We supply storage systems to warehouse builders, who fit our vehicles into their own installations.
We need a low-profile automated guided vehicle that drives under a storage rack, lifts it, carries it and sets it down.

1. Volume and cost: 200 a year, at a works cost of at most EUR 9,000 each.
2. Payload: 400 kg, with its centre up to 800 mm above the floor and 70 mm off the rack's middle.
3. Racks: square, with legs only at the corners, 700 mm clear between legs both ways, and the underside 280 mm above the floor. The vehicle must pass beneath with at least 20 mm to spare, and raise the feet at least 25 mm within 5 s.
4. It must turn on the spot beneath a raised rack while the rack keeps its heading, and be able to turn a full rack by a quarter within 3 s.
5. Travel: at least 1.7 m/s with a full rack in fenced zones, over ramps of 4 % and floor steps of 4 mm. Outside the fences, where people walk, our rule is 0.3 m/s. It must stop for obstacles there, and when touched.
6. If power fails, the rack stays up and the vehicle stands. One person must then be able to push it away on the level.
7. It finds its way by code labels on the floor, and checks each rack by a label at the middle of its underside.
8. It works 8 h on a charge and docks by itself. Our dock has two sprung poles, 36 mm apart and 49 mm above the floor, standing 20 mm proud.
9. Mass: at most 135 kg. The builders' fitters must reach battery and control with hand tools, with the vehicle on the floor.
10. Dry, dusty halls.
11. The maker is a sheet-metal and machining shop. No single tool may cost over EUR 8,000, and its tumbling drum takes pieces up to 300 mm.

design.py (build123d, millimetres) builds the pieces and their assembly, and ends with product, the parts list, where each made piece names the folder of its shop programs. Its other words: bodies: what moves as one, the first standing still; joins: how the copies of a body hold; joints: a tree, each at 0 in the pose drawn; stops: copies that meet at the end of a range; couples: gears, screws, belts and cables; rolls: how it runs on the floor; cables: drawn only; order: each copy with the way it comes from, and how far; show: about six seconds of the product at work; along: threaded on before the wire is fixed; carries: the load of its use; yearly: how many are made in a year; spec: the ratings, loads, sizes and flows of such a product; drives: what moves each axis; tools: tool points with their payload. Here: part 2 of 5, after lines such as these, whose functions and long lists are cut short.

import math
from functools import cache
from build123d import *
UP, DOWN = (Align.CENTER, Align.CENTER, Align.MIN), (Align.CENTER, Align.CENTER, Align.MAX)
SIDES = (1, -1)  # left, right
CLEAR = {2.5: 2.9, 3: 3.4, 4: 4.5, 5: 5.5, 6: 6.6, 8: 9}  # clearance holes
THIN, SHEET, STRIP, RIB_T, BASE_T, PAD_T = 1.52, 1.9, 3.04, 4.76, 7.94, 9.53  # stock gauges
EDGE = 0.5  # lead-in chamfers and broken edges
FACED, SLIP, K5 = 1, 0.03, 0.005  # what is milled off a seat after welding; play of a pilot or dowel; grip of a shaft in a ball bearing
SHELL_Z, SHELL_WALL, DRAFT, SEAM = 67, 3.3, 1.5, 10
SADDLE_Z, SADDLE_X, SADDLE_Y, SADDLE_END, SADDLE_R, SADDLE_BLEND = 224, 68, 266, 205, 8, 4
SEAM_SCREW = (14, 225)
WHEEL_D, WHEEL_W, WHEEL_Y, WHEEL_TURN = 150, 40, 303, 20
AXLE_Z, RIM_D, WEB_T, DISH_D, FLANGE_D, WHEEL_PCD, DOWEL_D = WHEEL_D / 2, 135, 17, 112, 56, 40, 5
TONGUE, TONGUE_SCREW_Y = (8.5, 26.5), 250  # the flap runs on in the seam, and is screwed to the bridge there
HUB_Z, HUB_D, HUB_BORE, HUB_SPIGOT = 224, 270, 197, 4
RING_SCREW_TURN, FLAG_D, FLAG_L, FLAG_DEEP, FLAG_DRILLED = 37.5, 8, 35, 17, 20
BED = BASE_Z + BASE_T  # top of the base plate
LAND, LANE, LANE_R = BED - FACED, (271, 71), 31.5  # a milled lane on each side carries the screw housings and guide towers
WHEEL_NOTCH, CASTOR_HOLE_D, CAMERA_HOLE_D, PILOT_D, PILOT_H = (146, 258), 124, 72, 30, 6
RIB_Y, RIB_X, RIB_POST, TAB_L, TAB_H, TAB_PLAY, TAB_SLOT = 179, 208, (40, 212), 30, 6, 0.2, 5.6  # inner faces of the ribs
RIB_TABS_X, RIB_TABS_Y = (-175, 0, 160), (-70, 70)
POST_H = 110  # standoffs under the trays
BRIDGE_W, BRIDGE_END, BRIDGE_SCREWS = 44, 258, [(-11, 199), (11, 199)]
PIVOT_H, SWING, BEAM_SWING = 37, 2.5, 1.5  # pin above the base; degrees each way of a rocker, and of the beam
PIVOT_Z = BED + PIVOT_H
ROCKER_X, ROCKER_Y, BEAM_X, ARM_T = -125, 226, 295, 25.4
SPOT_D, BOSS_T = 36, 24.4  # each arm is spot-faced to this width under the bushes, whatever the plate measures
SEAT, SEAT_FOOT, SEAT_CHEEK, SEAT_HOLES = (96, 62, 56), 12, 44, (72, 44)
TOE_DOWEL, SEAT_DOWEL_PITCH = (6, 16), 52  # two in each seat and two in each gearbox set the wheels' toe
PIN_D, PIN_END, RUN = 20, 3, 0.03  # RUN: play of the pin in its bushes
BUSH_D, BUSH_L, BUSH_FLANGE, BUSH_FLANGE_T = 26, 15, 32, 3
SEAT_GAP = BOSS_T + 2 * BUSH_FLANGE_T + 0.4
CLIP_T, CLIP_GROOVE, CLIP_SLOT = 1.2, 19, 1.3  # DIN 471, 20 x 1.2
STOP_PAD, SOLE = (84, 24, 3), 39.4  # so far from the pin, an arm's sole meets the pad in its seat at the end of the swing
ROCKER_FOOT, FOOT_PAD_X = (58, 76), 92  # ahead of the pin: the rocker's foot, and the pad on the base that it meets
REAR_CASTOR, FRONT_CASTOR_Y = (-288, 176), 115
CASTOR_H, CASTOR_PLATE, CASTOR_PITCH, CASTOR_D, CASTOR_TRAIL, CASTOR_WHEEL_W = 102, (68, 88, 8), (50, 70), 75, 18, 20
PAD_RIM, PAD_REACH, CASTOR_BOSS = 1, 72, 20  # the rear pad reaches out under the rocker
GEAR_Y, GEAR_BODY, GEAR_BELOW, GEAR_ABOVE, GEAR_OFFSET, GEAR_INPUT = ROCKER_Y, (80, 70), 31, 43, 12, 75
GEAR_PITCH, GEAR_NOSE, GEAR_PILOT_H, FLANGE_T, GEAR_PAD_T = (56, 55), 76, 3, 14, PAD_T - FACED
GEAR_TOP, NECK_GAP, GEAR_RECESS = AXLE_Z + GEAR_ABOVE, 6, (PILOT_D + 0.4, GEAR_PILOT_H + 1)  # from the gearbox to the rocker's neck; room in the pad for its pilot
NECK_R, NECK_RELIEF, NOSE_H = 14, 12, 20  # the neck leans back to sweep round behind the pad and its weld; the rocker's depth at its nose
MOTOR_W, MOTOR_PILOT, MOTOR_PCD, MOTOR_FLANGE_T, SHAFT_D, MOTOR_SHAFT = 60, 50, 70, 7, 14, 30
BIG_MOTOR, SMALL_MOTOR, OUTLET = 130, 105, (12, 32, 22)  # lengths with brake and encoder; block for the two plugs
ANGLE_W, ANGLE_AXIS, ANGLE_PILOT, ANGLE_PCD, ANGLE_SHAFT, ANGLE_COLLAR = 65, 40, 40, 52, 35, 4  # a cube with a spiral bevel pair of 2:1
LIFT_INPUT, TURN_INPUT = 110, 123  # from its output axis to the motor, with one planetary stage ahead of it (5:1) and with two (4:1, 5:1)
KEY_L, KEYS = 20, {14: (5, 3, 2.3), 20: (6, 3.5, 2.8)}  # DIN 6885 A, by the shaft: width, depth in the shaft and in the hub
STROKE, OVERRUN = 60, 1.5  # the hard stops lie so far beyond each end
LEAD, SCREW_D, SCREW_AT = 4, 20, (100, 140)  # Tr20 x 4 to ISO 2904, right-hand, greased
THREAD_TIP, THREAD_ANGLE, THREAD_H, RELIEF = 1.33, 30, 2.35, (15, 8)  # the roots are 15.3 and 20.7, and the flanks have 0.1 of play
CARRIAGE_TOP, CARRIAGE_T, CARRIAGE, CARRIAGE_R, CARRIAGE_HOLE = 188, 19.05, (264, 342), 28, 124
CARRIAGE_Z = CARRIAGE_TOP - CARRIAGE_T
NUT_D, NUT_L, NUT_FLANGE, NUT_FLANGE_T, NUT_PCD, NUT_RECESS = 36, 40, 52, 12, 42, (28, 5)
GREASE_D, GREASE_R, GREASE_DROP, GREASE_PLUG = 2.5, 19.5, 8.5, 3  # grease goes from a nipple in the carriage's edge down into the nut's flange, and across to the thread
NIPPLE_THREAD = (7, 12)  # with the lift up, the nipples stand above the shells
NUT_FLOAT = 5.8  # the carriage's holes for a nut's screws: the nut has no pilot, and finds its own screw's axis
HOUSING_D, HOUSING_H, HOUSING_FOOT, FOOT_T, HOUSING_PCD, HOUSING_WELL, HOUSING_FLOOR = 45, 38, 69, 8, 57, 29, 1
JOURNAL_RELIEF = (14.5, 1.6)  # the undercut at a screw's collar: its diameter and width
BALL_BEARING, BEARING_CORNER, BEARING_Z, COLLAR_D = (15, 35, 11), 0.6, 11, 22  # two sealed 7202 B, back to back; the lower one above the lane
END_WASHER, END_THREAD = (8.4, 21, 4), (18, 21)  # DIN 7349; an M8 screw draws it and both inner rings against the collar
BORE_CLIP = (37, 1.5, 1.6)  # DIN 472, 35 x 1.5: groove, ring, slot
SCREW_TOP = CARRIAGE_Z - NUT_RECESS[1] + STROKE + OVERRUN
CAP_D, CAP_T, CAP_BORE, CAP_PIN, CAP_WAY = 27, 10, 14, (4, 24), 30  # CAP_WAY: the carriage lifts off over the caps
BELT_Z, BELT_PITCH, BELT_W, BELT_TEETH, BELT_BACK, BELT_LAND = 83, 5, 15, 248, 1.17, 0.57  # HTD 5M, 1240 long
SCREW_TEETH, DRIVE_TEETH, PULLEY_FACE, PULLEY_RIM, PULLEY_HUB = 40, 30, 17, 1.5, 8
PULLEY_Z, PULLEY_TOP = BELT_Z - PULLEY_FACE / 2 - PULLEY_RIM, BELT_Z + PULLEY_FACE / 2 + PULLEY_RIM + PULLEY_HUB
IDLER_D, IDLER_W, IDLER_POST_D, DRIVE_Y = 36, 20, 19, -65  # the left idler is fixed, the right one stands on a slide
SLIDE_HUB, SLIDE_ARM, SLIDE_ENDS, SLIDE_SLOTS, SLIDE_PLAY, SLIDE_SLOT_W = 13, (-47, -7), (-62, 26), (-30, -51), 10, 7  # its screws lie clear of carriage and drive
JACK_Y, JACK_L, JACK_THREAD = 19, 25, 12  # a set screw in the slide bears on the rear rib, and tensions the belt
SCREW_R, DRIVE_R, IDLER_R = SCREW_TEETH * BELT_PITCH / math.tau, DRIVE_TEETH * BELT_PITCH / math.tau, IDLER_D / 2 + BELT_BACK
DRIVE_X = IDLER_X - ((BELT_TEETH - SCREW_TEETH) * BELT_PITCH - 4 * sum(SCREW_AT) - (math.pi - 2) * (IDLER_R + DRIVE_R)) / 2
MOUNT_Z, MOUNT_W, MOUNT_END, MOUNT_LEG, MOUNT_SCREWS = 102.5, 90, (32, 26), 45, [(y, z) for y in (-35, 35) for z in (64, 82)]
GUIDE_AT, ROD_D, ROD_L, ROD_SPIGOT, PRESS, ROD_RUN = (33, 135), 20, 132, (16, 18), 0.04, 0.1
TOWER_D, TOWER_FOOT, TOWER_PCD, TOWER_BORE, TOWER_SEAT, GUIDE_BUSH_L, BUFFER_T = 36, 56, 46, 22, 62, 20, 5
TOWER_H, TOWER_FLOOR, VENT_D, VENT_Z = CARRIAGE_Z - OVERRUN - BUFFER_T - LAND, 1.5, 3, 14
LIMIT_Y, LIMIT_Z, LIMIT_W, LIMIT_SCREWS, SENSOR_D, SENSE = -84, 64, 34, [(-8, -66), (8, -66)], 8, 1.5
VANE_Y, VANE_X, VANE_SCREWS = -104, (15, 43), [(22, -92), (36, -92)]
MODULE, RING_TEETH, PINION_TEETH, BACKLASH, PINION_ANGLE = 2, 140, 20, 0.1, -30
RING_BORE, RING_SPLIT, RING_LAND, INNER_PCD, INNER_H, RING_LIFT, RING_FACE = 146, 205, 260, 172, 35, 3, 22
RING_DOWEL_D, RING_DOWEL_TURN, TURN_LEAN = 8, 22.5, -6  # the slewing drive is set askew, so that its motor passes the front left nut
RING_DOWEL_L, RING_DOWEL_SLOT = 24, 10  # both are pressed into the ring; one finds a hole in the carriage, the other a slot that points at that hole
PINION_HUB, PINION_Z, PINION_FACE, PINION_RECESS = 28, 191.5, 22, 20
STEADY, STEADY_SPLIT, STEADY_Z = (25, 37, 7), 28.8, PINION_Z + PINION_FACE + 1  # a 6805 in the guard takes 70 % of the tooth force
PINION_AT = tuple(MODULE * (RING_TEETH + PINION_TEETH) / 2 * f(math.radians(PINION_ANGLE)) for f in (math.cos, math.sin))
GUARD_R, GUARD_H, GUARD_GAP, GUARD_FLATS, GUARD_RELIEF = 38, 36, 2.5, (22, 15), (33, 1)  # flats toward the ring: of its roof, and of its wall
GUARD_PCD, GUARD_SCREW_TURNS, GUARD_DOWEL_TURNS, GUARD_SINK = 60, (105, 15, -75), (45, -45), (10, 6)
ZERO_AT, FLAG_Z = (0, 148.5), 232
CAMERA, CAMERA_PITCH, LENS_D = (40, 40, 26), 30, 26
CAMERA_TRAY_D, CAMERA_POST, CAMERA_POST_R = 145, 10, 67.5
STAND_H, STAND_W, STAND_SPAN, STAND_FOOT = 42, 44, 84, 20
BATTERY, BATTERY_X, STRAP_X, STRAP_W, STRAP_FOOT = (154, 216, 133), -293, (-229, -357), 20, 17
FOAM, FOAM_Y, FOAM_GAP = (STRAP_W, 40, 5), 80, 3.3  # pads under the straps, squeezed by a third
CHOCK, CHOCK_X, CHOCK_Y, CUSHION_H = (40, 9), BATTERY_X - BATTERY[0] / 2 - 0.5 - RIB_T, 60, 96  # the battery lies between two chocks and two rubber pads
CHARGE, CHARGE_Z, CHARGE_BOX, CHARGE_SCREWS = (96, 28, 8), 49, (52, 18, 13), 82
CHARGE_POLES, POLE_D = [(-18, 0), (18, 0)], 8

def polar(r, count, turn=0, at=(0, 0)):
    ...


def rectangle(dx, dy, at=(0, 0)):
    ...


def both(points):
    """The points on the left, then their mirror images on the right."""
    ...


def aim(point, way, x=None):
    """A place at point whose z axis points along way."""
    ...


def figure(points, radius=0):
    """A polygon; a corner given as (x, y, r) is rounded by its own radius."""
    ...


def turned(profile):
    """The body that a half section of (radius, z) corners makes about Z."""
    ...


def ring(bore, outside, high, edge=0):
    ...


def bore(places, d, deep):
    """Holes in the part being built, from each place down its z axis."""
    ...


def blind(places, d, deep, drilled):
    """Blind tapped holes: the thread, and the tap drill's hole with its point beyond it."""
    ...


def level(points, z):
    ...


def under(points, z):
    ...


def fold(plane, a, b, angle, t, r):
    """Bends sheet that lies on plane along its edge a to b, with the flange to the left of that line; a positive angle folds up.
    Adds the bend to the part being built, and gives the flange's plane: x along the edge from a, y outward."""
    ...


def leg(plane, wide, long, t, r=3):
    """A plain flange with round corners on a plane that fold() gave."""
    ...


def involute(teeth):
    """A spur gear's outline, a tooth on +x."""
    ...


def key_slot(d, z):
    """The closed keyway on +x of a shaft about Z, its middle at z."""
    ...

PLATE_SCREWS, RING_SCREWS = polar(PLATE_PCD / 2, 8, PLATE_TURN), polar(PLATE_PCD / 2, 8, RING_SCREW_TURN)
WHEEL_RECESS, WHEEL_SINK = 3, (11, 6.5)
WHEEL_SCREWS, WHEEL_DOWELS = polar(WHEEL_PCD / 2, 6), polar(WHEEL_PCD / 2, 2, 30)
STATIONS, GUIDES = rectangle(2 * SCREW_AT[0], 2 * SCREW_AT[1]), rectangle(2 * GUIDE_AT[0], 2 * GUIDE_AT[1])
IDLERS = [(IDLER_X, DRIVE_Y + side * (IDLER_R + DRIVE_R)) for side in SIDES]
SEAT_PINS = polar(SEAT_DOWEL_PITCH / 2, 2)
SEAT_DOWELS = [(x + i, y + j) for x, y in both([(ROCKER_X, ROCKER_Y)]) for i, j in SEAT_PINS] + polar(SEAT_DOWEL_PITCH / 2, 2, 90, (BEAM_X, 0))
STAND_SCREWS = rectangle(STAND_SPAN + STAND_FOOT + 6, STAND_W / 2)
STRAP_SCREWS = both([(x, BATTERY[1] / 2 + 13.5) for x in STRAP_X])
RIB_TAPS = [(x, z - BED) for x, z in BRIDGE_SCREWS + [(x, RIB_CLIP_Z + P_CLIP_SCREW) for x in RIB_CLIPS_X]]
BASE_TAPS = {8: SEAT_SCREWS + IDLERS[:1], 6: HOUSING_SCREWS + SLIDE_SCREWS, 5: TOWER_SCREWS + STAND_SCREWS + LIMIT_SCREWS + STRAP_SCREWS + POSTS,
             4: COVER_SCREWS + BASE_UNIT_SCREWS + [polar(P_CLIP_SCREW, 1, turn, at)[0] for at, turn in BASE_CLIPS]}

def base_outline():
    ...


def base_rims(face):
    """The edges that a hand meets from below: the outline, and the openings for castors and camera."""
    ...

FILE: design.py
def make_base_plate():
    with BuildPart() as base:
        extrude(base_outline(), BASE_T)
        chamfer([edge for rim in base_rims(base.faces().sort_by(Axis.Z)[0]) for edge in rim.edges()], EDGE)
        for d, points in BASE_TAPS.items():
            bore(level(points, BASE_T), d, BASE_T)
        with BuildSketch(Plane.XY.offset(BASE_T)):
            with Locations(*both([(0, SCREW_AT[1])])):
                RectangleRounded(*LANE, LANE_R)
        extrude(amount=-FACED, mode=Mode.SUBTRACT)
        with Locations(*level(STATIONS + GUIDES, BASE_T - FACED)):
            CounterSinkHole(PILOT_D / 2, PILOT_D / 2 + EDGE, counter_sink_angle=90)
        bore(level(SEAT_DOWELS, BASE_T), TOE_DOWEL[0], BASE_T)
    return base.part


def rib(long, tabs, windows, post=None):
    """A rib's outline: x along it, y up from the base plate."""
    with BuildSketch(mode=Mode.PRIVATE) as sketch:
        Rectangle(long, POST_H, align=(Align.CENTER, Align.MIN))
        with Locations(*[(x, -TAB_H / 2) for x in tabs]):
            Rectangle(TAB_L, TAB_H)
        if post:
            add(figure([(-post[0], POST_H), (post[0], POST_H), (post[0] / 2, post[1] - BED, 4), (-post[0] / 2, post[1] - BED, 4)]))
        for x, wide in windows:
            with Locations((x, POST_H / 2)):
                RectangleRounded(wide, POST_H / 2, 14, mode=Mode.SUBTRACT)
    return sketch.sketch


def make_side_rib():
    with BuildPart() as wall:
        extrude(rib(2 * (RIB_X + RIB_T), RIB_TABS_X, [(-125, 90), (0, 90), (125, 90)], RIB_POST), RIB_T)
        bore(level(RIB_TAPS, RIB_T), 4, RIB_T)
    return wall.part


def make_front_rib():
    with BuildPart() as wall:
        extrude(rib(2 * RIB_Y, RIB_TABS_Y, [(-110, 80), (0, 80), (110, 80)]), RIB_T)
    return wall.part


def make_rear_rib():
    with BuildPart() as wall:
        extrude(rib(2 * RIB_Y, RIB_TABS_Y, [(-140, 44), (90, 110)]), RIB_T)
        bore([(DRIVE_Y + y, z - BED, RIB_T) for y, z in MOUNT_SCREWS], CLEAR[5], RIB_T)
    return wall.part


def make_battery_chock():
    with BuildPart() as chock:
        with BuildSketch():
            Rectangle(*CHOCK, align=(Align.CENTER, Align.MIN))
            fillet(vertices().group_by(Axis.Y)[-1], 3)
            Rectangle(TAB_L, TAB_H, align=(Align.CENTER, Align.MAX))
        extrude(amount=RIB_T)
    return chock.part


BRIDGE_Z, BRIDGE_Y = SADDLE_Z - SHELL_WALL - STRIP, RIB_Y + RIB_T
BRIDGE_TAPS = [(side * SEAM_SCREW[0], SEAM_SCREW[1] - BRIDGE_Y) for side in SIDES] + [(0, TONGUE_SCREW_Y - BRIDGE_Y)]


def make_seam_bridge():
    """Carries both shells at the seam, and the top of the wheel cover. The rib's face is y = 0, the top leg's underside z = 0."""
    with BuildPart() as bridge:
        half, long = BRIDGE_W / 2, BRIDGE_END - BRIDGE_Y
        extrude(figure([(-half, 2 * STRIP), (half, 2 * STRIP), (half, long, 4), (-half, long, 4)]), STRIP)
        leg(fold(Plane.XY, (half, 2 * STRIP), (-half, 2 * STRIP), -90, STRIP, STRIP), BRIDGE_W, 24, STRIP)
        bore(level(BRIDGE_TAPS, STRIP), 3, STRIP)
        bore([aim((x, STRIP, z - BRIDGE_Z), (0, 1, 0)) for x, z in BRIDGE_SCREWS], CLEAR[4], STRIP)
    return bridge.part


# ======== Suspension
def make_pivot_seat():
    """The sole on z = 0, the pin along Y."""
    with BuildPart() as seat:
        Box(*SEAT[:2], SEAT_FOOT, align=UP)
        with Locations(*both([(0, (SEAT[1] + SEAT_GAP) / 4)])):
            Box(SEAT_CHEEK, (SEAT[1] - SEAT_GAP) / 2, SEAT[2], align=UP)
        bore(level(rectangle(*SEAT_HOLES), SEAT_FOOT), CLEAR[8], SEAT_FOOT)
        bore(level(SEAT_PINS, SEAT_FOOT), TOE_DOWEL[0] + SLIP, SEAT_FOOT)
        with Locations(*[aim((0, side * SEAT[1] / 2, PIVOT_H), (0, side, 0)) for side in SIDES]):
            CounterSinkHole(PIN_D / 2, PIN_D / 2 + EDGE, counter_sink_angle=90)
    return seat.part


def make_stop_pad():
    with BuildPart() as pad:
        extrude(figure(rectangle(*STOP_PAD[:2]), 3), STOP_PAD[2])
    return pad.part


CLIP_AT = SEAT[1] / 2 + 0.1
PIN_HALF = [((PIN_D - RUN) / 2, CLIP_AT), (CLIP_GROOVE / 2, CLIP_AT), (CLIP_GROOVE / 2, CLIP_AT + CLIP_SLOT), ((PIN_D - RUN) / 2, CLIP_AT + CLIP_SLOT),
            ((PIN_D - RUN) / 2, CLIP_AT + CLIP_SLOT + PIN_END - 1), ((PIN_D - RUN) / 2 - 1, CLIP_AT + CLIP_SLOT + PIN_END), (0, CLIP_AT + CLIP_SLOT + PIN_END)]


def make_pivot_pin():
    with BuildPart() as pin:
        add(turned([(r, -z) for r, z in PIN_HALF[::-1]] + PIN_HALF))
    return pin.part


PAD_TOP = CASTOR_H + PAD_T - PIVOT_Z  # where an arm stands on a castor pad, above its pin


def sole_drop(swing):
    """How far under its pin an arm's sole lies, if it is to swing so many degrees."""
    return (PIVOT_H - SEAT_FOOT - STOP_PAD[2] - SOLE * math.sin(math.radians(swing))) / math.cos(math.radians(swing))


def arm(corners):
    """A suspension arm: x along it, y up, the pin along Z."""
    with BuildPart() as bar:
        extrude(figure(corners), ARM_T / 2, both=True)
        bore([aim((0, 0, side * ARM_T / 2), (0, 0, side)) for side in SIDES], SPOT_D, (ARM_T - BOSS_T) / 2)
        with Locations(*[aim((0, 0, side * BOSS_T / 2), (0, 0, side)) for side in SIDES]):
            CounterSinkHole(BUSH_D / 2, BUSH_D / 2 + EDGE, counter_sink_angle=90)
    return bar.part


ROCKER_SOLE_ENDS = [(x, -sole_drop(SWING)) for x in (-SOLE, 18)]
ROCKER_FOOT_ENDS = [(x, (STOP_PAD[2] - PIVOT_H + x * math.sin(math.radians(SWING))) / math.cos(math.radians(SWING))) for x in ROCKER_FOOT]  # it lands flat on its pad


def rocker_outline(stock=0):
    """Its corners; stock is what the sole and the foot have on them before they are milled."""
    axle, castor, gear = -ROCKER_X, REAR_CASTOR[0] - ROCKER_X, GEAR_TOP + GEAR_PAD_T - PIVOT_Z
    neck = axle - GEAR_BODY[0] / 2 - NECK_GAP
    knee, arch, ankle = (castor + 44, PAD_TOP, 10), (52, -15, 6), (neck, -16, 10)
    stops = [(x + stock * (x - flank[0]) / (flank[1] - y), y - stock) for (x, y), flank in zip(ROCKER_SOLE_ENDS + ROCKER_FOOT_ENDS, (knee, arch, arch, ankle))]
    return [*stops[:2], arch, *stops[2:], ankle, (neck - NECK_RELIEF, gear, NECK_R), (axle + 32, gear), (axle + 32, gear + NOSE_H, 6), (neck - 16, gear + 24, 16),
            (16, 30, 30), (-30, 30, 30), (castor + 50, PAD_TOP + 20, 24), (castor - 28, PAD_TOP + 14, 6), (castor - 28, PAD_TOP), knee]


def make_rocker():
    return arm(rocker_outline())


def beam_outline(stock=0):
    """Its corners; stock is what the sole has on it before it is milled."""
    drop, knee = sole_drop(BEAM_SWING), FRONT_CASTOR_Y - 52
    right = [(SOLE - stock * (knee - SOLE) / (PAD_TOP + drop), -drop - stock), (knee, PAD_TOP, 6), (FRONT_CASTOR_Y + 28, PAD_TOP), (FRONT_CASTOR_Y + 28, PAD_TOP + 14, 6), (FRONT_CASTOR_Y - 64, PAD_TOP + 22, 24), (20, 26, 16)]
    return right + [(-p[0], *p[1:]) for p in right[::-1]]


def make_castor_beam():
    return arm(beam_outline())


def pad(corners, t, holes):
    with BuildPart() as plate:
        extrude(figure(corners, 6), t)
        for places, d, deep in holes:
            bore(places, d, deep)
    return plate.part


CASTOR_HOLES, GEAR_HOLES, GEAR_DOWELS = rectangle(*CASTOR_PITCH), rectangle(*GEAR_PITCH), both([(0, GEAR_PITCH[1] / 2)])
CASTOR_PAD, GEAR_PAD = (CASTOR_PLATE[0] + 2 * PAD_RIM, CASTOR_PLATE[1] + 2 * PAD_RIM), rectangle(GEAR_BODY[0], GEAR_BODY[1] + 2 * PAD_RIM)
CASTOR_PAD_HOLES = [([(0, 0, PAD_T)], CASTOR_BOSS + 0.4, PAD_T), (level(CASTOR_HOLES, PAD_T), 8, PAD_T)]


def make_gearbox_pad():
    """Its underside, its recess and all its holes are cut after welding, true to the rocker's bore."""
    return pad(GEAR_PAD, GEAR_PAD_T, [(under([(0, 0)], 0), *GEAR_RECESS), (under(GEAR_HOLES, 0), CLEAR[6], GEAR_PAD_T), (under(GEAR_DOWELS, 0), TOE_DOWEL[0] + SLIP, GEAR_PAD_T)])


def make_front_castor_pad():
    return pad(rectangle(*CASTOR_PAD), PAD_T, CASTOR_PAD_HOLES)


def make_rear_castor_pad():
    wide, inner = CASTOR_PAD[0], CASTOR_PAD[1] / 2
    return pad(rectangle(wide, inner + PAD_REACH, (0, (PAD_REACH - inner) / 2)), PAD_T, CASTOR_PAD_HOLES)


CASTOR_AXLE = aim((-CASTOR_TRAIL, 0, CASTOR_D / 2), (0, 1, 0))
CASTOR_UNDER, CASTOR_RACE, CASTOR_CROWN = CASTOR_H - CASTOR_PLATE[2], CASTOR_H - 15, CASTOR_D + 3


def make_castor_plate():
    """The castor's plate and fork stand on the floor, about the swivel's axis. Its screws go in from below, through the base plate's hole."""
    with BuildPart() as plate:
        extrude(Pos(0, 0, CASTOR_UNDER) * figure(rectangle(*CASTOR_PLATE[:2]), 7), CASTOR_PLATE[2])
        add(turned([(0, CASTOR_H + 2), (CASTOR_BOSS / 2 - EDGE, CASTOR_H + 2), (CASTOR_BOSS / 2, CASTOR_H), (27, CASTOR_UNDER), (27, CASTOR_RACE), (0, CASTOR_RACE)]))
        bore(level(CASTOR_HOLES, CASTOR_H), CLEAR[8], CASTOR_PLATE[2])
        bore([(0, 0, CASTOR_H - 4)], 18.1, 12)
    return plate.part


def make_castor_fork():
    inside, race, axle = CASTOR_WHEEL_W + 3, CASTOR_RACE - 0.05, CASTOR_D / 2
    with BuildPart() as fork:
        add(turned([(0, CASTOR_H - 4.1), (9, CASTOR_H - 4.1), (9, race), (26, race), (26, CASTOR_CROWN + 4), (0, CASTOR_CROWN + 4)]))  # king pin and lower race
        extrude(Pos(0, 0, CASTOR_CROWN) * figure(rectangle(48, 2 * inside + 8), 1), 4)
        for side in SIDES:
            cheek = figure([(22, CASTOR_CROWN), (-22, CASTOR_CROWN), (-CASTOR_TRAIL - 15, axle - 16, 9), (-CASTOR_TRAIL + 8, axle - 12, 9)])
            extrude(Plane.XZ.offset(side * (inside + 2)) * cheek, 2, both=True)
        with BuildSketch(Plane(CASTOR_AXLE)):
            Circle(6)
        extrude(amount=inside, both=True)
        with Locations(CASTOR_AXLE):
            Cylinder(9, 2)
        for side in SIDES:
            with BuildSketch(Plane(CASTOR_AXLE).offset(side * (inside + 4))):
                RegularPolygon(9, 6)
            extrude(amount=side * 3)
    return fork.part


def make_castor_wheel():
    r, w = CASTOR_D / 2, CASTOR_WHEEL_W / 2
    half = [(6.05, w + 0.9), (11, w + 0.9), (11, w - 2), (r - 8, w - 2), (r - 7, w), (r, w, 3)]
    with BuildPart() as wheel:
        add(turned(half + [(p[0], -p[1], *p[2:]) for p in half[::-1]]))
    return wheel.part


# ======== Motors and gearboxes, bought
MOTOR_HOLES, ANGLE_HOLES, HUB_OD = polar(MOTOR_PCD / 2, 4, 45), polar(ANGLE_PCD / 2, 4, 45), 35
CLAMP_SCREW = aim((11.5, 3.5, 13), (0, 1, 0))  # in the gearbox's input hub
UNIT_THREAD = (13, 15)


def motor_case(long):
    """The flange's face on z = 0, the shaft toward +Z, the plugs on +X."""
    with BuildPart() as case:
        extrude(figure(rectangle(MOTOR_W, MOTOR_W), 5), -MOTOR_FLANGE_T)
        Cylinder(MOTOR_PILOT / 2 - 0.02, 3, align=UP)
        for start, end, wide in ((MOTOR_FLANGE_T, long - 52, MOTOR_W), (long - 52, long - 22, MOTOR_W - 1), (long - 22, long, MOTOR_W - 3)):  # stator, brake, encoder
            with BuildSketch(Plane.XY.offset(-start)):
                Rectangle(wide, wide)
                with Locations(*polar(MOTOR_PCD / 2 + 4, 4, 45)):
                    RectangleRounded(17, 17, 5, mode=Mode.SUBTRACT)
            extrude(amount=start - end)
        with Locations((MOTOR_W / 2 - 2, 0, 8 - long)):
            Box(OUTLET[0] + 2, *OUTLET[1:], align=(Align.MIN, Align.CENTER, Align.MIN))
        bore(level(MOTOR_HOLES, 0), CLEAR[5], MOTOR_FLANGE_T)
        bore([(0, 0, 3)], SHAFT_D + 0.1, long - 5)
        bore([(0, 0, -14)], 33, long - 70)
    return case.part


def motor_rotor(long):
    r = SHAFT_D / 2
    with BuildPart() as rotor:
        add(turned([(0, MOTOR_SHAFT), (r - EDGE, MOTOR_SHAFT), (r, MOTOR_SHAFT - EDGE), (r, -14.1), (16, -14.1), (16, 56.1 - long), (r, 56.1 - long), (r, 9 - long), (0, 9 - long)]))
    return rotor.part


def make_400_w_motor():
    return motor_case(BIG_MOTOR)


def make_400_w_rotor():
    return motor_rotor(BIG_MOTOR)


def make_200_w_motor():
    return motor_case(SMALL_MOTOR)


def make_200_w_rotor():
    return motor_rotor(SMALL_MOTOR)


def motor_adapter(at, long):
    """A gearbox's planetary stage and the square flange for the motor, added to the part being built; at: the motor's place."""
    extrude(at * figure(rectangle(MOTOR_W, MOTOR_W), 5), 16)
    with Locations(at):
        Cylinder(MOTOR_W / 2 - 1, long, align=UP)


def motor_socket(at, reach):
    flipped = at * Rot(180, 0, 0)
    bore([flipped], MOTOR_PILOT, 4)
    bore([flipped], HUB_OD + 0.1, MOTOR_SHAFT + 6.1)
    bore([flipped], 12.1, reach + 0.1)
    bore([at * CLAMP_SCREW * Pos(0, 0, MOTOR_W / 2)], 8, MOTOR_W + 8)  # way for the key
    blind([flipped * Pos(*p) for p in MOTOR_HOLES], 5, 11, 13)


def gearbox_input(reach):
    """The input shaft with its slit clamping hub, placed like the motor."""
    r, deep = SHAFT_D / 2, MOTOR_SHAFT + 1
    with BuildPart() as shaft:
        add(turned([(r + EDGE, 5), (HUB_OD / 2, 5), (HUB_OD / 2, deep + 5), (6, deep + 5), (6, reach), (0, reach), (0, deep), (r, deep), (r, 5 + EDGE)]))
        with Locations((0, 0, 5)):
            Box(HUB_OD, 1, 16, align=(Align.MIN, Align.CENTER, Align.MIN), mode=Mode.SUBTRACT)
        for start, d, deep in ((HUB_OD, 7.5, HUB_OD), (0, CLEAR[4], 3.5), (0, 4, HUB_OD)):
            bore([CLAMP_SCREW * Pos(0, 0, start)], d, deep)
    return shaft.part


WHEEL_MOTOR = aim((GEAR_INPUT, 0, GEAR_OFFSET), (-1, 0, 0), (0, 1, 0))
FLANGE_Y, OUTPUT_D, WHEEL_REACH = WHEEL_Y - WEB_T + WHEEL_RECESS - GEAR_Y, 30, GEAR_INPUT - 15


def make_left_gearbox():
    """The wheel's axis along Y through the origin, the motor toward +X."""
    with BuildPart() as case:
        with BuildSketch(Plane.XZ):
            with Locations((0, (GEAR_ABOVE - GEAR_BELOW) / 2)):
                RectangleRounded(GEAR_BODY[0], GEAR_ABOVE + GEAR_BELOW, 3)
        extrude(amount=GEAR_BODY[1] / 2, both=True)
        with Locations(aim((0, 0, 0), (0, 1, 0))):
            Cylinder(GEAR_NOSE / 2 - 6, FLANGE_Y - FLANGE_T - 0.1, align=UP)
        with Locations((0, 0, GEAR_ABOVE)):
            Cylinder(PILOT_D / 2, GEAR_PILOT_H, align=UP)
        motor_adapter(WHEEL_MOTOR, GEAR_INPUT - GEAR_BODY[0] / 2)
        motor_socket(WHEEL_MOTOR, WHEEL_REACH)
        bore([aim((0, FLANGE_Y, 0), (0, 1, 0))], OUTPUT_D + 0.1, FLANGE_Y + 20.1)
        blind(level(GEAR_HOLES, GEAR_ABOVE), 6, *UNIT_THREAD)
        bore(level(GEAR_DOWELS, GEAR_ABOVE), TOE_DOWEL[0], TOE_DOWEL[1] / 2)
    return case.part


def make_right_gearbox():
    with BuildPart() as case:
        add(make_left_gearbox())
        mirror(about=Plane.XZ, mode=Mode.REPLACE)
    return case.part


def make_wheel_gearbox_input():
    return gearbox_input(WHEEL_REACH)


def make_wheel_gearbox_output():
    """The flange's face on z = 0."""
    r = FLANGE_D / 2
    with BuildPart() as output:
        add(turned([(0, 0), (r - EDGE, 0), (r, -EDGE), (r, -FLANGE_T), (OUTPUT_D / 2, -FLANGE_T), (OUTPUT_D / 2, -FLANGE_Y - 20), (0, -FLANGE_Y - 20)]))
        bore(level(WHEEL_SCREWS, 0), 6, FLANGE_T)
        bore(level(WHEEL_DOWELS, 0), DOWEL_D, 8)
    return output.part


ANGLE_KEY, ANGLE_SHORT = 17.5, 9  # the input shaft ends so far from the output's axis


def angle_motor(long):
    return aim((0, long, -ANGLE_AXIS), (0, -1, 0), (0, 0, -1))


def angle_gearbox(long):
    """The output face on z = 0, the shaft toward +Z, the motor toward +Y."""
    with BuildPart() as case:
        Cylinder(ANGLE_W / 2 - 1, ANGLE_AXIS, align=DOWN)
        Cylinder(ANGLE_PILOT / 2 - 0.02, 3, align=UP)
        extrude(Pos(0, 0, -ANGLE_AXIS) * figure(rectangle(ANGLE_W, ANGLE_W), 8), ANGLE_W / 2, both=True)
        motor_adapter(angle_motor(long), long - ANGLE_W / 2 + 1)
        motor_socket(angle_motor(long), long - ANGLE_SHORT)
        bore([(0, 0, 3)], 17.1, ANGLE_AXIS + 18.1)
        blind(level(ANGLE_HOLES, 0), 5, *UNIT_THREAD)
    return case.part


def make_lift_gearbox():
    return angle_gearbox(LIFT_INPUT)


def make_turn_gearbox():
    return angle_gearbox(TURN_INPUT)


def make_lift_gearbox_input():
    return gearbox_input(LIFT_INPUT - ANGLE_SHORT)


def make_turn_gearbox_input():
    return gearbox_input(TURN_INPUT - ANGLE_SHORT)


def make_angle_gearbox_output():
    r = SHAFT_D / 2 - 0.01
    with BuildPart() as output:
        add(turned([(0, ANGLE_SHAFT), (r - EDGE, ANGLE_SHAFT), (r, ANGLE_SHAFT - EDGE), (r, ANGLE_COLLAR), (8.5, ANGLE_COLLAR), (8.5, -ANGLE_AXIS - 15), (0, -ANGLE_AXIS - 15)]))
        add(key_slot(SHAFT_D, ANGLE_KEY), mode=Mode.SUBTRACT)
        blind([(0, 0, ANGLE_SHAFT)], 5, *UNIT_THREAD)
    return output.part


# ======== Lift
CLIP_Z = BEARING_Z + 2 * BALL_BEARING[2]
PILOT = [((PILOT_D - SLIP) / 2 - EDGE, -PILOT_H), ((PILOT_D - SLIP) / 2, EDGE - PILOT_H), ((PILOT_D - SLIP) / 2, 0)]
HOUSING_OUTSIDE = [*PILOT, (HOUSING_FOOT / 2, 0), (HOUSING_FOOT / 2, FOOT_T), (HOUSING_D / 2, FOOT_T), (HOUSING_D / 2, HOUSING_H - EDGE), (HOUSING_D / 2 - EDGE, HOUSING_H)]
HOUSING_INSIDE = [(BALL_BEARING[1] / 2 + EDGE, HOUSING_H), (BALL_BEARING[1] / 2, HOUSING_H - EDGE), (BALL_BEARING[1] / 2, BEARING_Z), (HOUSING_WELL / 2, BEARING_Z), (HOUSING_WELL / 2, HOUSING_FLOOR)]


def make_screw_housing():
    """A cup that is shut toward the floor; z = 0 is the lane."""
    with BuildPart() as housing:
        add(turned(HOUSING_OUTSIDE + HOUSING_INSIDE + [(0, HOUSING_FLOOR), (0, -PILOT_H)]))
        with Locations((0, 0, CLIP_Z)):
            Cylinder(BORE_CLIP[0] / 2, BORE_CLIP[2], align=UP, mode=Mode.SUBTRACT)
        bore(level(polar(HOUSING_PCD / 2, 4, 45), FOOT_T), CLEAR[6], FOOT_T)
    return housing.part


SCREW_FOOT, COLLAR_TOP, SCREW_KEY, SCREW_L = BEARING_Z + EDGE, PULLEY_Z - LAND, PULLEY_TOP - LAND - 12, SCREW_TOP - LAND
JOURNAL, SPIGOT = (BALL_BEARING[0] + K5) / 2, (CAP_BORE - SLIP) / 2
THREAD_START, THREAD_LEAD_IN, CENTRE_HOLE = CARRIAGE_Z - NUT_L - LAND - 8, 2.5, (1.44, 2.5)
SCREW_PROFILE = [(JOURNAL - EDGE, SCREW_FOOT), (JOURNAL, SCREW_FOOT + EDGE), (JOURNAL, CLIP_Z), (COLLAR_D / 2, CLIP_Z), (COLLAR_D / 2, COLLAR_TOP), (SCREW_D / 2, COLLAR_TOP),
                 (SCREW_D / 2, SCREW_L - THREAD_LEAD_IN), (SCREW_D / 2 - THREAD_LEAD_IN, SCREW_L), (SPIGOT, SCREW_L), (SPIGOT, SCREW_L + CAP_T - EDGE), (SPIGOT - EDGE, SCREW_L + CAP_T)]
SCREW_RELIEF = [(SCREW_D / 2 + 1, THREAD_START - RELIEF[1]), (RELIEF[0] / 2, THREAD_START - RELIEF[1]), (RELIEF[0] / 2, THREAD_START),
                (SCREW_D / 2 + 1, THREAD_START + THREAD_LEAD_IN + 1)]  # the thread is chamfered to below its root at this end too
PIN_HOLE = aim((CAP_D / 2, 0, CAP_T / 2), (1, 0, 0))  # across the cap


def cut_thread(crest, root, top, low):
    """Cuts the trapezoidal groove into the part being built, turn by turn from the height top, at which it passes +x, down to low."""
    mouth, tip = crest + (crest - root) / 10, THREAD_TIP / 2
    half = tip + abs(mouth - root) * math.tan(math.radians(THREAD_ANGLE / 2))
    with BuildPart(mode=Mode.PRIVATE) as turn:
        with BuildLine():
            Helix(LEAD, LEAD, root)
        with BuildSketch(Plane.XZ):
            add(figure([(root, -tip), (mouth, -half), (mouth, half), (root, tip)]))
        sweep(is_frenet=True)
    for k in range(int((top - low) / LEAD) + 1):
        add(Pos(0, 0, top - k * LEAD) * turn.part, mode=Mode.SUBTRACT, clean=False)


def make_lift_screw():
    """z = 0 is the lane. The collar stands on the bearings and carries the pulley."""
    with BuildPart() as screw:
        add(turned(SCREW_PROFILE + [(CENTRE_HOLE[0], SCREW_L + CAP_T), (0, SCREW_L + CAP_T - CENTRE_HOLE[1]), (0, SCREW_FOOT)]))
        add(turned(SCREW_RELIEF), mode=Mode.SUBTRACT)
        add(Pos(0, 0, CLIP_Z - JOURNAL_RELIEF[1]) * ring(JOURNAL_RELIEF[0], COLLAR_D, JOURNAL_RELIEF[1]), mode=Mode.SUBTRACT)
        add(key_slot(SCREW_D, SCREW_KEY), mode=Mode.SUBTRACT)
        blind(under([(0, 0)], SCREW_FOOT), 8, *END_THREAD)
        bore([Pos(0, 0, SCREW_L) * PIN_HOLE], CAP_PIN[0], CAP_D)
        cut_thread(SCREW_D / 2, SCREW_D / 2 - THREAD_H, SCREW_L, THREAD_START - RELIEF[1] + LEAD / 2)
    return screw.part


def make_screw_cap():
    """The lift's top stop: a collar that is pinned to the screw."""
    with BuildPart() as cap:
        add(ring(CAP_BORE, CAP_D, CAP_T))
        chamfer(cap.edges().filter_by(GeomType.CIRCLE).group_by(Axis.Z)[-1].sort_by(SortBy.RADIUS)[-1], EDGE)
        bore([PIN_HOLE], CAP_PIN[0], CAP_D)
    return cap.part


NUT_OUTSIDE = [(NUT_D / 2 - EDGE, -NUT_L), (NUT_D / 2, EDGE - NUT_L), (NUT_D / 2, -NUT_FLANGE_T), (NUT_FLANGE / 2, -NUT_FLANGE_T), (NUT_FLANGE / 2, 0)]
NUT_CORE, NUT_PHASE = (SCREW_D - LEAD) / 2, (SCREW_TOP - CARRIAGE_Z + LEAD / 2) % LEAD - LEAD  # the nut's groove faces the screw's ridge
NUT_INSIDE = [(NUT_RECESS[0] / 2, 0), (NUT_RECESS[0] / 2, -NUT_RECESS[1]), (NUT_CORE + THREAD_LEAD_IN, -NUT_RECESS[1]), (NUT_CORE, -NUT_RECESS[1] - THREAD_LEAD_IN),
              (NUT_CORE, THREAD_LEAD_IN - NUT_L), (NUT_CORE + THREAD_LEAD_IN, -NUT_L)]  # both mouths are countersunk past the thread's root
NUT_HOLES, CROSS_HOLE = polar(NUT_PCD / 2, 4, 45), aim((0, NUT_FLANGE / 2, -GREASE_DROP), (0, 1, 0))  # a set screw plugs its mouth


def make_lift_nut():
    """The flange's seat on z = 0; the recess takes the cap at the top of the stroke."""
    with BuildPart() as nut:
        add(turned(NUT_OUTSIDE + NUT_INSIDE))
        bore(level(NUT_HOLES, 0), 5, NUT_FLANGE_T)
        bore([(0, GREASE_R, 0)], GREASE_D, GREASE_DROP)
        bore([CROSS_HOLE], 3, GREASE_PLUG + 1)
        cut_thread(NUT_CORE, NUT_CORE + THREAD_H, NUT_PHASE - LEAD, -NUT_L - 1.5 * LEAD)
        bore([CROSS_HOLE], GREASE_D, NUT_FLANGE / 2)
    return nut.part

SET_Z = PULLEY_FACE / 2 + PULLEY_RIM + PULLEY_HUB / 2


def pulley(teeth, rim, hub, hole):
    """HTD 5M; the belt's middle on z = 0, the hub on top, the keyway toward +X. Without a rim it has no flanges, and its teeth run on instead."""
    tip = teeth * BELT_PITCH / math.tau - BELT_LAND
    with BuildPart() as wheel:
        with BuildSketch():
            Circle(tip)
            with PolarLocations(tip, teeth):
                SlotOverall(4.32, 3.2, mode=Mode.SUBTRACT)
        extrude(amount=PULLEY_FACE / 2 + PULLEY_RIM, both=True)
        if rim:
            with Locations(*[(0, 0, side * (PULLEY_FACE + PULLEY_RIM) / 2) for side in SIDES]):
                Cylinder(rim / 2, PULLEY_RIM)
        with Locations((0, 0, SET_Z)):
            Cylinder(hub / 2, PULLEY_HUB)
        Cylinder(hole / 2 + 0.01, 4 * SET_Z, mode=Mode.SUBTRACT)
        Box(hole / 2 + KEYS[hole][2], KEYS[hole][0], 4 * SET_Z, align=(Align.MIN, Align.CENTER, Align.CENTER), mode=Mode.SUBTRACT)
        bore([aim((0, -hub / 2, SET_Z), (0, -1, 0))], 5, hub / 2)
    return wheel.part


SCREW_PULLEY, DRIVE_PULLEY = (SCREW_TEETH, 70, 40, SCREW_D), (DRIVE_TEETH, None, 33, SHAFT_D)  # the screws' pulleys guide the belt


def make_screw_pulley():
    return pulley(*SCREW_PULLEY)


def make_drive_pulley():
    return pulley(*DRIVE_PULLEY)


# The belt's way, anticlockwise: centre, pitch radius, angle at which it runs on, and wrap (negative round an idler).
BELT_WAY = [(STATIONS[2], SCREW_R, 0, 90), (STATIONS[3], SCREW_R, 90, 90), (IDLERS[0], IDLER_R, 0, -90), ((DRIVE_X, DRIVE_Y), DRIVE_R, 90, 180),
            (IDLERS[1], IDLER_R, 90, -90), (STATIONS[0], SCREW_R, 180, 90), (STATIONS[1], SCREW_R, 270, 90)]


def on_pulley(k, part, out=0):
    """The point of the belt at that part of its wrap round wheel k, so far toward its back from the pitch line."""
    at, r, start, wrap = BELT_WAY[k % len(BELT_WAY)]
    return Vector(polar(r + (out if wrap > 0 else -out), 1, start + part * wrap, at)[0])


def belt_runs():
    return [(math.radians(abs(wrap)) * r, (on_pulley(k + 1, 0) - on_pulley(k, 1)).length) for k, (_, r, _, wrap) in enumerate(BELT_WAY)]


def on_belt(s, out):
    s %= BELT_TEETH * BELT_PITCH
    for k, (arc, straight) in enumerate(belt_runs()):
        if s <= arc:
            return on_pulley(k, s / arc, out)
        if s <= arc + straight + 1e-6:
            return on_pulley(k, 1, out) + (on_pulley(k + 1, 0, out) - on_pulley(k, 1, out)) * ((s - arc) / straight)
        s -= arc + straight


DRIVE_TURN = 90 + math.degrees(-sum(map(sum, belt_runs()[:3])) % BELT_PITCH / DRIVE_R)  # a groove meets a tooth


def make_belt():
    tooth = [(-1.5, -BELT_LAND), (-0.7, -BELT_LAND - 1.9), (0.7, -BELT_LAND - 1.9), (1.5, -BELT_LAND)]
    with BuildPart() as belt:
        with BuildLine() as back:
            for k in range(len(BELT_WAY)):
                ThreePointArc(*[on_pulley(k, part, BELT_BACK) for part in (0, 0.5, 1)])
                Line(on_pulley(k, 1, BELT_BACK), on_pulley(k + 1, 0, BELT_BACK))
        teeth = Wire.make_polygon([on_belt(k * BELT_PITCH + s, out) for k in range(BELT_TEETH) for s, out in tooth])
        extrude(Face(back.wire(), [teeth]), BELT_W / 2, both=True)
    return belt.part


IDLER_Z = BELT_Z - IDLER_W / 2 - 1
POST_L = IDLER_Z - BED - PAD_T
JACK_HOLE, JACK_KEY_WAY = (aim((x, JACK_Y, PAD_T / 2), (way, 0, 0)) for x, way in zip(SLIDE_ARM, (-1, 1)))


def make_idler_slide():
    """The idler's screw on the origin; it slides along X."""
    (back, front), (right, left), h = SLIDE_ARM, SLIDE_ENDS, SLIDE_HUB
    with BuildPart() as slide:
        with BuildSketch():
            add(figure([(h, -h), (h, h), (front, h, 1), (front, left, 2), (back, left, 2), (back, right), (front, right), (front, -h, 1)], 6))
            with Locations(*[((back + front) / 2, y) for y in SLIDE_SLOTS]):
                SlotCenterToCenter(SLIDE_PLAY, SLIDE_SLOT_W, mode=Mode.SUBTRACT)
        extrude(amount=PAD_T)
        bore([(0, 0, PAD_T)], 8, PAD_T)
        bore([JACK_HOLE], 5, JACK_THREAD)
        bore([JACK_KEY_WAY], CLEAR[5], front - back - JACK_THREAD)
    return slide.part


def post_profile(long):
    r = IDLER_POST_D / 2
    return [(4.2, 0), (r - 0.5, 0), (r - 0.5, long - 2), (r - 2.5, long), (4.2, long)]


def make_idler_post():
    with BuildPart() as post:
        add(turned(post_profile(POST_L)))
    return post.part


def make_long_idler_post():
    """The fixed idler's; it stands on the base plate."""
    with BuildPart() as post:
        add(turned(post_profile(POST_L + PAD_T)))
    return post.part


def make_idler_sleeve():
    with BuildPart() as sleeve:
        add(turned([(4.1, 0), (7, 0), (7, 3), (11, 3), (11, IDLER_W - 1), (7, IDLER_W - 1), (7, IDLER_W + 2), (4.1, IDLER_W + 2)]))
    return sleeve.part


def make_idler_roller():
    with BuildPart() as roller:
        add(turned([(7.5, 1), (IDLER_D / 2, 1), (IDLER_D / 2, IDLER_W + 1), (7.5, IDLER_W + 1), (7.5, IDLER_W - 0.95), (11.05, IDLER_W - 0.95), (11.05, 2.95), (7.5, 2.95)]))
    return roller.part


def make_gearbox_mount():
    """The gearbox's axis through the origin, the underside on z = 0; the leg is screwed to the rear rib. The top narrows, and leaves the idlers' screws free."""
    back, half, (end, tip) = -RIB_X - DRIVE_X, MOUNT_W / 2, MOUNT_END
    with BuildPart() as mount:
        extrude(figure([(back + 2 * RIB_T, -half), (end, -tip, 16), (end, tip, 16), (back + 2 * RIB_T, half)]), RIB_T)
        leg(fold(Plane.XY, (back + 2 * RIB_T, -half), (back + 2 * RIB_T, half), -90, RIB_T, RIB_T), MOUNT_W, MOUNT_LEG, RIB_T, 5)
        bore([(0, 0, RIB_T)], ANGLE_PILOT + 0.3, RIB_T)
        bore(level(ANGLE_HOLES, RIB_T), CLEAR[5], RIB_T)
        bore([aim((back, y, z - MOUNT_Z), (-1, 0, 0)) for y, z in MOUNT_SCREWS], 5, RIB_T)
    return mount.part


TOWER_OUTSIDE = [*PILOT, (TOWER_FOOT / 2, 0), (TOWER_FOOT / 2, FOOT_T), (TOWER_D / 2, FOOT_T), (TOWER_D / 2, TOWER_H - EDGE), (TOWER_D / 2 - EDGE, TOWER_H)]
TOWER_INSIDE = [(BUSH_D / 2 + EDGE, TOWER_H), (BUSH_D / 2, TOWER_H - EDGE), (BUSH_D / 2, TOWER_H - TOWER_SEAT), (TOWER_BORE / 2, TOWER_H - TOWER_SEAT)]
TOWER_POINT, VENT = TOWER_FLOOR - TOWER_BORE / 2 * math.tan(math.radians(20)), aim((TOWER_D / 2, 0, VENT_Z), (1, 0, 0))


def make_guide_tower():
    """Shut toward the floor; it breathes through a hole in its side."""
    with BuildPart() as tower:
        add(turned(TOWER_OUTSIDE + TOWER_INSIDE + [(TOWER_BORE / 2, TOWER_FLOOR), (0, TOWER_POINT), (0, -PILOT_H)]))
        bore(level(polar(TOWER_PCD / 2, 4, 45), FOOT_T), CLEAR[5], FOOT_T)
        bore([VENT], VENT_D, TOWER_D / 2)
    return tower.part


ROD_PROFILE = [(0, -ROD_L), ((ROD_D - ROD_RUN) / 2 - 1, -ROD_L), ((ROD_D - ROD_RUN) / 2, 1 - ROD_L), ((ROD_D - ROD_RUN) / 2, 0), ((ROD_SPIGOT[0] + PRESS) / 2, 0),
               ((ROD_SPIGOT[0] + PRESS) / 2, ROD_SPIGOT[1] - 1.5), ((ROD_SPIGOT[0] + PRESS) / 2 - EDGE, ROD_SPIGOT[1]), (0, ROD_SPIGOT[1])]


def make_guide_rod():
    with BuildPart() as rod:
        add(turned(ROD_PROFILE))
    return rod.part


def make_buffer_ring():
    with BuildPart() as buffer:
        add(ring(ROD_D + 2, TOWER_D - 1, BUFFER_T))
    return buffer.part


INNER_SCREWS, RING_DOWELS, CAMERA_POSTS = polar(INNER_PCD / 2, 8), polar(INNER_PCD / 2, 2, RING_DOWEL_TURN), polar(CAMERA_POST_R, 3, 75)
NUT_SCREWS, TURN_SCREWS = [(x + i, y + j) for x, y in STATIONS for i, j in NUT_HOLES], polar(ANGLE_PCD / 2, 4, 45 + TURN_LEAN, PINION_AT)
TURN_SINK, guard_holes = (10, 6), lambda turns, by=0, at=(0, 0): [polar(GUARD_PCD / 2, 1, turn + by, at)[0] for turn in turns]
GUARD_SCREWS, GUARD_DOWELS = (guard_holes(turns, PINION_ANGLE, PINION_AT) for turns in (GUARD_SCREW_TURNS, GUARD_DOWEL_TURNS))

NIPPLES = [aim((x, math.copysign(CARRIAGE[1] / 2, y), CARRIAGE_T / 2), (0, y, 0)) for x, y in STATIONS]
GREASE_WAYS = under([(x, y + math.copysign(GREASE_R, y)) for x, y in STATIONS], 0)
RING_DOWEL_SEAT = RING_DOWEL_D + SLIP


def dowel_slot():
    with BuildSketch(mode=Mode.PRIVATE) as sketch:
        with Locations(RING_DOWELS[1]):
            SlotOverall(RING_DOWEL_SLOT, RING_DOWEL_SEAT, rotation=RING_DOWEL_TURN)
    return sketch.sketch


def make_carriage():
    (x, y), (px, py), lobe = (v / 2 for v in CARRIAGE), PINION_AT, GUARD_R
    with BuildPart() as carriage:
        extrude(figure([(-x, -y), (x, -y), (x, py - lobe, 8), (px + lobe, py - lobe, 20), (px + lobe, py + lobe, 20), (x, py + 2 * lobe), (x, y), (-x, y)], CARRIAGE_R), CARRIAGE_T)
        for points, d in [([(0, 0)], CARRIAGE_HOLE), (INNER_SCREWS, CLEAR[8]), (NUT_SCREWS, NUT_FLOAT), (GUARD_SCREWS, 5), (GUARD_DOWELS, DOWEL_D),
                          (CAMERA_POSTS + VANE_SCREWS, 4), ([ZERO_AT], SENSOR_D)]:
            bore(level(points, CARRIAGE_T), d, CARRIAGE_T)
        for points, d in [(STATIONS, CAP_WAY), (GUIDES, ROD_SPIGOT[0]), ([PINION_AT], ANGLE_PILOT)]:
            with Locations(*under(points, 0)):
                CounterSinkHole(d / 2, d / 2 + EDGE, counter_sink_angle=90)
        with Locations(*level(RING_DOWELS[:1], CARRIAGE_T)):
            CounterSinkHole(RING_DOWEL_SEAT / 2, RING_DOWEL_SEAT / 2 + EDGE, counter_sink_angle=90)
        extrude(dowel_slot(), CARRIAGE_T, mode=Mode.SUBTRACT)
        chamfer(carriage.edges(Select.LAST).group_by(Axis.Z)[-1], EDGE)
        with Locations(*level(TURN_SCREWS, CARRIAGE_T)):
            CounterBoreHole(CLEAR[5] / 2, TURN_SINK[0] / 2, TURN_SINK[1])
        blind(NIPPLES, 6, *NIPPLE_THREAD)
        bore(GREASE_WAYS, GREASE_D, CARRIAGE_T / 2)
    return carriage.part


LIMITS = [LIMIT_Z, LIMIT_Z + STROKE]


def make_limit_bracket():
    """The upright's outer face is y = 0."""
    half = LIMIT_W / 2
    with BuildPart() as bracket:
        extrude(figure([(-half, 2 * STRIP), (half, 2 * STRIP), (half, 27, 4), (-half, 27, 4)]), STRIP)
        leg(fold(Plane.XY, (half, 2 * STRIP), (-half, 2 * STRIP), 90, STRIP, STRIP), LIMIT_W, LIMITS[1] + 7 - BED, STRIP, 4)
        bore([(x, y - LIMIT_Y, STRIP) for x, y in LIMIT_SCREWS], CLEAR[5], STRIP)
        bore([aim((0, STRIP, z - BED), (0, 1, 0)) for z in LIMITS], SENSOR_D, STRIP)
    return bracket.part


def make_limit_vane():
    """Hangs under the carriage; its foot passes the two limit sensors. The sensed face is y = 0."""
    (a, b), foot = VANE_X, CARRIAGE_Z - LIMIT_Z - 2 * SHEET
    with BuildPart() as vane:
        extrude(Pos(0, 0, -SHEET) * figure([(a, SHEET), (b, SHEET), (b, 19, 3), (a, 19, 3)]), SHEET)
        strip = fold(Plane.XY.offset(-SHEET), (b, SHEET), (a, SHEET), -90, SHEET, SHEET)
        extrude(strip * figure([(0, 0), (b - a, 0), (b - a, foot - 7, 3), (b + 9, foot - 7, 3), (b + 9, foot + 7, 3), (0, foot + 7, 3)]), SHEET)
        bore([(x, y - VANE_Y, 0) for x, y in VANE_SCREWS], CLEAR[4], SHEET)
    return vane.part


def proximity_sensor(long, nut):
    """M8 x 1 with its lock nut. The nut's seat on z = 0, the sensing face at z = nut."""
    with BuildPart() as sensor:
        with Locations((0, 0, nut)):
            Cylinder(SENSOR_D / 2, long, align=DOWN)
        with BuildSketch():
            RegularPolygon(6.5, 6, major_radius=False)
        extrude(amount=-4)
    return sensor.part


LIMIT_REACH, ZERO_REACH = LIMIT_Y + STRIP - VANE_Y - SENSE, FLAG_Z - FLAG_D / 2 - SENSE - CARRIAGE_Z


def make_limit_sensor():
    return proximity_sensor(35, LIMIT_REACH)


def make_zero_sensor():
    return proximity_sensor(70, ZERO_REACH)


# ======== Turntable
RING_H, RING_THREAD, RACE = HUB_Z - CARRIAGE_TOP, (19, 22), (14, 22, 4)  # the four-point race: from, to, depth


def make_slewing_inner_ring():
    r, (low, high, deep) = RING_SPLIT / 2, RACE
    with BuildPart() as inner:
        add(turned([(RING_BORE / 2, 0), (r, 0), (r, low), (r + deep, (low + high) / 2), (r, high), (r, INNER_H), (RING_BORE / 2 + EDGE, INNER_H), (RING_BORE / 2, INNER_H - EDGE)]))
        blind(under(INNER_SCREWS, 0), 8, *RING_THREAD)
        bore(under(RING_DOWELS, 0), RING_DOWEL_D, RING_DOWEL_L / 2 + 1)
    return inner.part


def make_slewing_gear_ring():
    r, (low, high, deep) = RING_SPLIT / 2 + 0.08, RACE
    with BuildPart() as outer:
        extrude(Pos(0, 0, RING_LIFT) * involute(RING_TEETH), RING_FACE)
        with Locations((0, 0, RING_H)):
            Cylinder(RING_LAND / 2, RING_H - RING_LIFT, align=DOWN)
        add(turned([(0, 0), (r, 0), (r, low), (r + deep, (low + high) / 2), (r, high), (r, RING_H), (0, RING_H)]), mode=Mode.SUBTRACT)
        blind(level(RING_SCREWS, RING_H), 8, *RING_THREAD)
    return outer.part


PINION_FOOT = CARRIAGE_Z + ANGLE_COLLAR
PINION_TEETH_Z, PINION_SHOULDER, PINION_FLOOR = PINION_Z - PINION_FOOT, STEADY_Z - PINION_FOOT, ANGLE_SHAFT - ANGLE_COLLAR + 0.5
PINION_L, STUB = PINION_SHOULDER + STEADY[2], (STEADY[0] + K5) / 2
PINION_TOP = [(STUB - EDGE, PINION_L), (STUB, PINION_L - EDGE), (STUB, PINION_SHOULDER), (PINION_HUB / 2, PINION_SHOULDER)]


def make_pinion():
    wide, _, deep = KEYS[SHAFT_D]
    with BuildPart() as pinion:
        add(turned([*PINION_TOP, (PINION_HUB / 2, 0), (0, 0), (0, PINION_L)]))
        extrude(Pos(0, 0, PINION_TEETH_Z) * involute(PINION_TEETH), PINION_FACE)
        with Locations((0, 0, PINION_L)):
            CounterBoreHole(SHAFT_D / 2, PINION_RECESS / 2, PINION_L - PINION_FLOOR)
        with Locations(aim((0, 0, 0), (0, 0, -1))):
            CounterSinkHole(SHAFT_D / 2, SHAFT_D / 2 + EDGE, counter_sink_angle=90)
        Box(SHAFT_D / 2 + deep, wide, PINION_L, align=(Align.MIN, Align.CENTER, Align.MIN), mode=Mode.SUBTRACT)
    return pinion.part


GUARD_ROOF, GUARD_ROOM, GUARD_PIN = STEADY_Z - CARRIAGE_TOP, MODULE * (PINION_TEETH + 2) + 2 * GUARD_GAP, 10


def guard_outline():
    with BuildSketch(mode=Mode.PRIVATE) as sketch:
        Circle(GUARD_R)
        with Locations((-GUARD_FLATS[0], 0)):
            Rectangle(GUARD_R, 2 * GUARD_R, align=(Align.MAX, Align.CENTER), mode=Mode.SUBTRACT)
    return sketch.sketch


def make_pinion_guard():
    """A hood over the pinion, with the pinion's upper bearing in its roof. It stands on z = 0 about the pinion's axis; the ring lies toward -X."""
    r, top = STEADY[1] / 2, GUARD_ROOF + STEADY[2]
    with BuildPart() as guard:
        extrude(guard_outline(), GUARD_H)
        with Locations((-GUARD_FLATS[1], 0)):
            Box(GUARD_R, 2 * GUARD_R, GUARD_ROOF, align=(Align.MAX, Align.CENTER, Align.MIN), mode=Mode.SUBTRACT)
        add(turned([(0, 0), (GUARD_ROOM / 2, 0), (GUARD_ROOM / 2, GUARD_ROOF), (r + EDGE, GUARD_ROOF), (r, GUARD_ROOF + EDGE), (r, top),
                    (GUARD_RELIEF[0] / 2, top), (GUARD_RELIEF[0] / 2, top + GUARD_RELIEF[1]), (0, top + GUARD_RELIEF[1])]), mode=Mode.SUBTRACT)
        with Locations(*level(guard_holes(GUARD_SCREW_TURNS), GUARD_H)):
            CounterBoreHole(CLEAR[5] / 2, GUARD_SINK[0] / 2, GUARD_SINK[1])
        bore(under(guard_holes(GUARD_DOWEL_TURNS), 0), DOWEL_D + SLIP, GUARD_PIN + 4)
    return guard.part


# A gap of the pinion faces the ring's tooth that lies nearest to it.
PINION_TURN = PINION_ANGLE + 180 + 180 / PINION_TEETH + (PINION_ANGLE % (360 / RING_TEETH)) * RING_TEETH / PINION_TEETH
CAMERA_HOLES = rectangle(CAMERA_PITCH, CAMERA_PITCH)[::2]


def make_camera():
    """The front on z = 0; the lens stands in a ring of lamps."""
    with BuildPart() as camera:
        extrude(figure(rectangle(*CAMERA[:2]), 3), -CAMERA[2])
        add(turned([(0, 0), (LENS_D / 2, 0), (LENS_D / 2, 4), (8, 4), (7, 2), (0, 2.5)]))
        blind(level(CAMERA_HOLES, 0), 3, 6, 8)
    return camera.part


def make_camera_tray():
    with BuildPart() as tray:
        Cylinder(CAMERA_TRAY_D / 2, SHEET, align=UP)
        for points, d in [([(0, 0)], LENS_D + 0.6), (CAMERA_HOLES, CLEAR[3]), (CAMERA_POSTS, CLEAR[4])]:
            bore(level(points, SHEET), d, SHEET)
    return tray.part


def hat(span, high, wide, foot):
    """A bridge of sheet along X, added to the part being built; span and high are inside sizes."""
    top = Plane.XY.offset(high)
    extrude(top * figure(rectangle(span - 2 * SHEET, wide)), SHEET)
    for side in SIDES:
        x, y = side * (span / 2 - SHEET), side * wide / 2
        wall = fold(top, (x, y), (x, -y), -90, SHEET, SHEET)
        extrude(wall * figure(rectangle(wide, high - 3 * SHEET, (wide / 2, (high - 3 * SHEET) / 2))), SHEET)
        leg(fold(wall, (0, high - 3 * SHEET), (wide, high - 3 * SHEET), 90, SHEET, SHEET), wide, foot, SHEET)


def make_camera_stand():
    with BuildPart() as stand:
        hat(STAND_SPAN, STAND_H, STAND_W, STAND_FOOT - 3)
        bore([(0, 0, STAND_H + SHEET)], LENS_D + 0.6, SHEET)
        bore(level(CAMERA_HOLES, STAND_H + SHEET), CLEAR[3], SHEET)
        bore(level(STAND_SCREWS, SHEET), CLEAR[5], SHEET)
    return stand.part


# ======== Electrics
def make_battery():
    with BuildPart() as battery:
        Box(*BATTERY, align=UP)
        fillet(battery.edges().filter_by(Axis.Z) + battery.edges().group_by(Axis.Z)[-1], 4)
        with Locations((0, 0, BATTERY[2])):
            Box(60, 110, 14, align=DOWN, mode=Mode.SUBTRACT)  # well for the handle
            Box(14, 110, 5, align=DOWN)
        with Locations(*level(both([(8, BATTERY[1] / 2)]), BATTERY[2] - 14)):
            Box(84, 6, 16)  # plugs: the load on the left; charger, converter and data on the right
    return battery.part


STRAP_H = BATTERY[2] + FOAM_GAP


def make_foam_pad():
    with BuildPart() as foam:
        Box(*FOAM, align=DOWN)
    return foam.part


def make_battery_strap():
    with BuildPart() as strap:
        hat(BATTERY[1] + 1, STRAP_H, STRAP_W, STRAP_FOOT)
        bore([(side * STRAP_SCREWS[0][1], 0, SHEET) for side in SIDES], CLEAR[5], SHEET)
    return strap.part


def make_charging_block():
    with BuildPart() as block:
        extrude(figure(rectangle(*CHARGE[:2]), 4), CHARGE[2])
        extrude(figure(rectangle(*CHARGE_BOX[:2]), 2), -CHARGE_BOX[2])
        with Locations(*[(side * CHARGE_SCREWS / 2, 0, CHARGE[2]) for side in SIDES]):
            CounterBoreHole(CLEAR[4] / 2, 4.2, 4)
        bore(level(CHARGE_POLES, CHARGE[2]), POLE_D, CHARGE[2] + CHARGE_BOX[2])
    return block.part


def make_charging_pad():
    with BuildPart() as contact:
        extrude(figure(rectangle(28, 20), 2), 2)
        Cylinder(POLE_D / 2, CHARGE[2] + CHARGE_BOX[2], align=DOWN)
    return contact.part
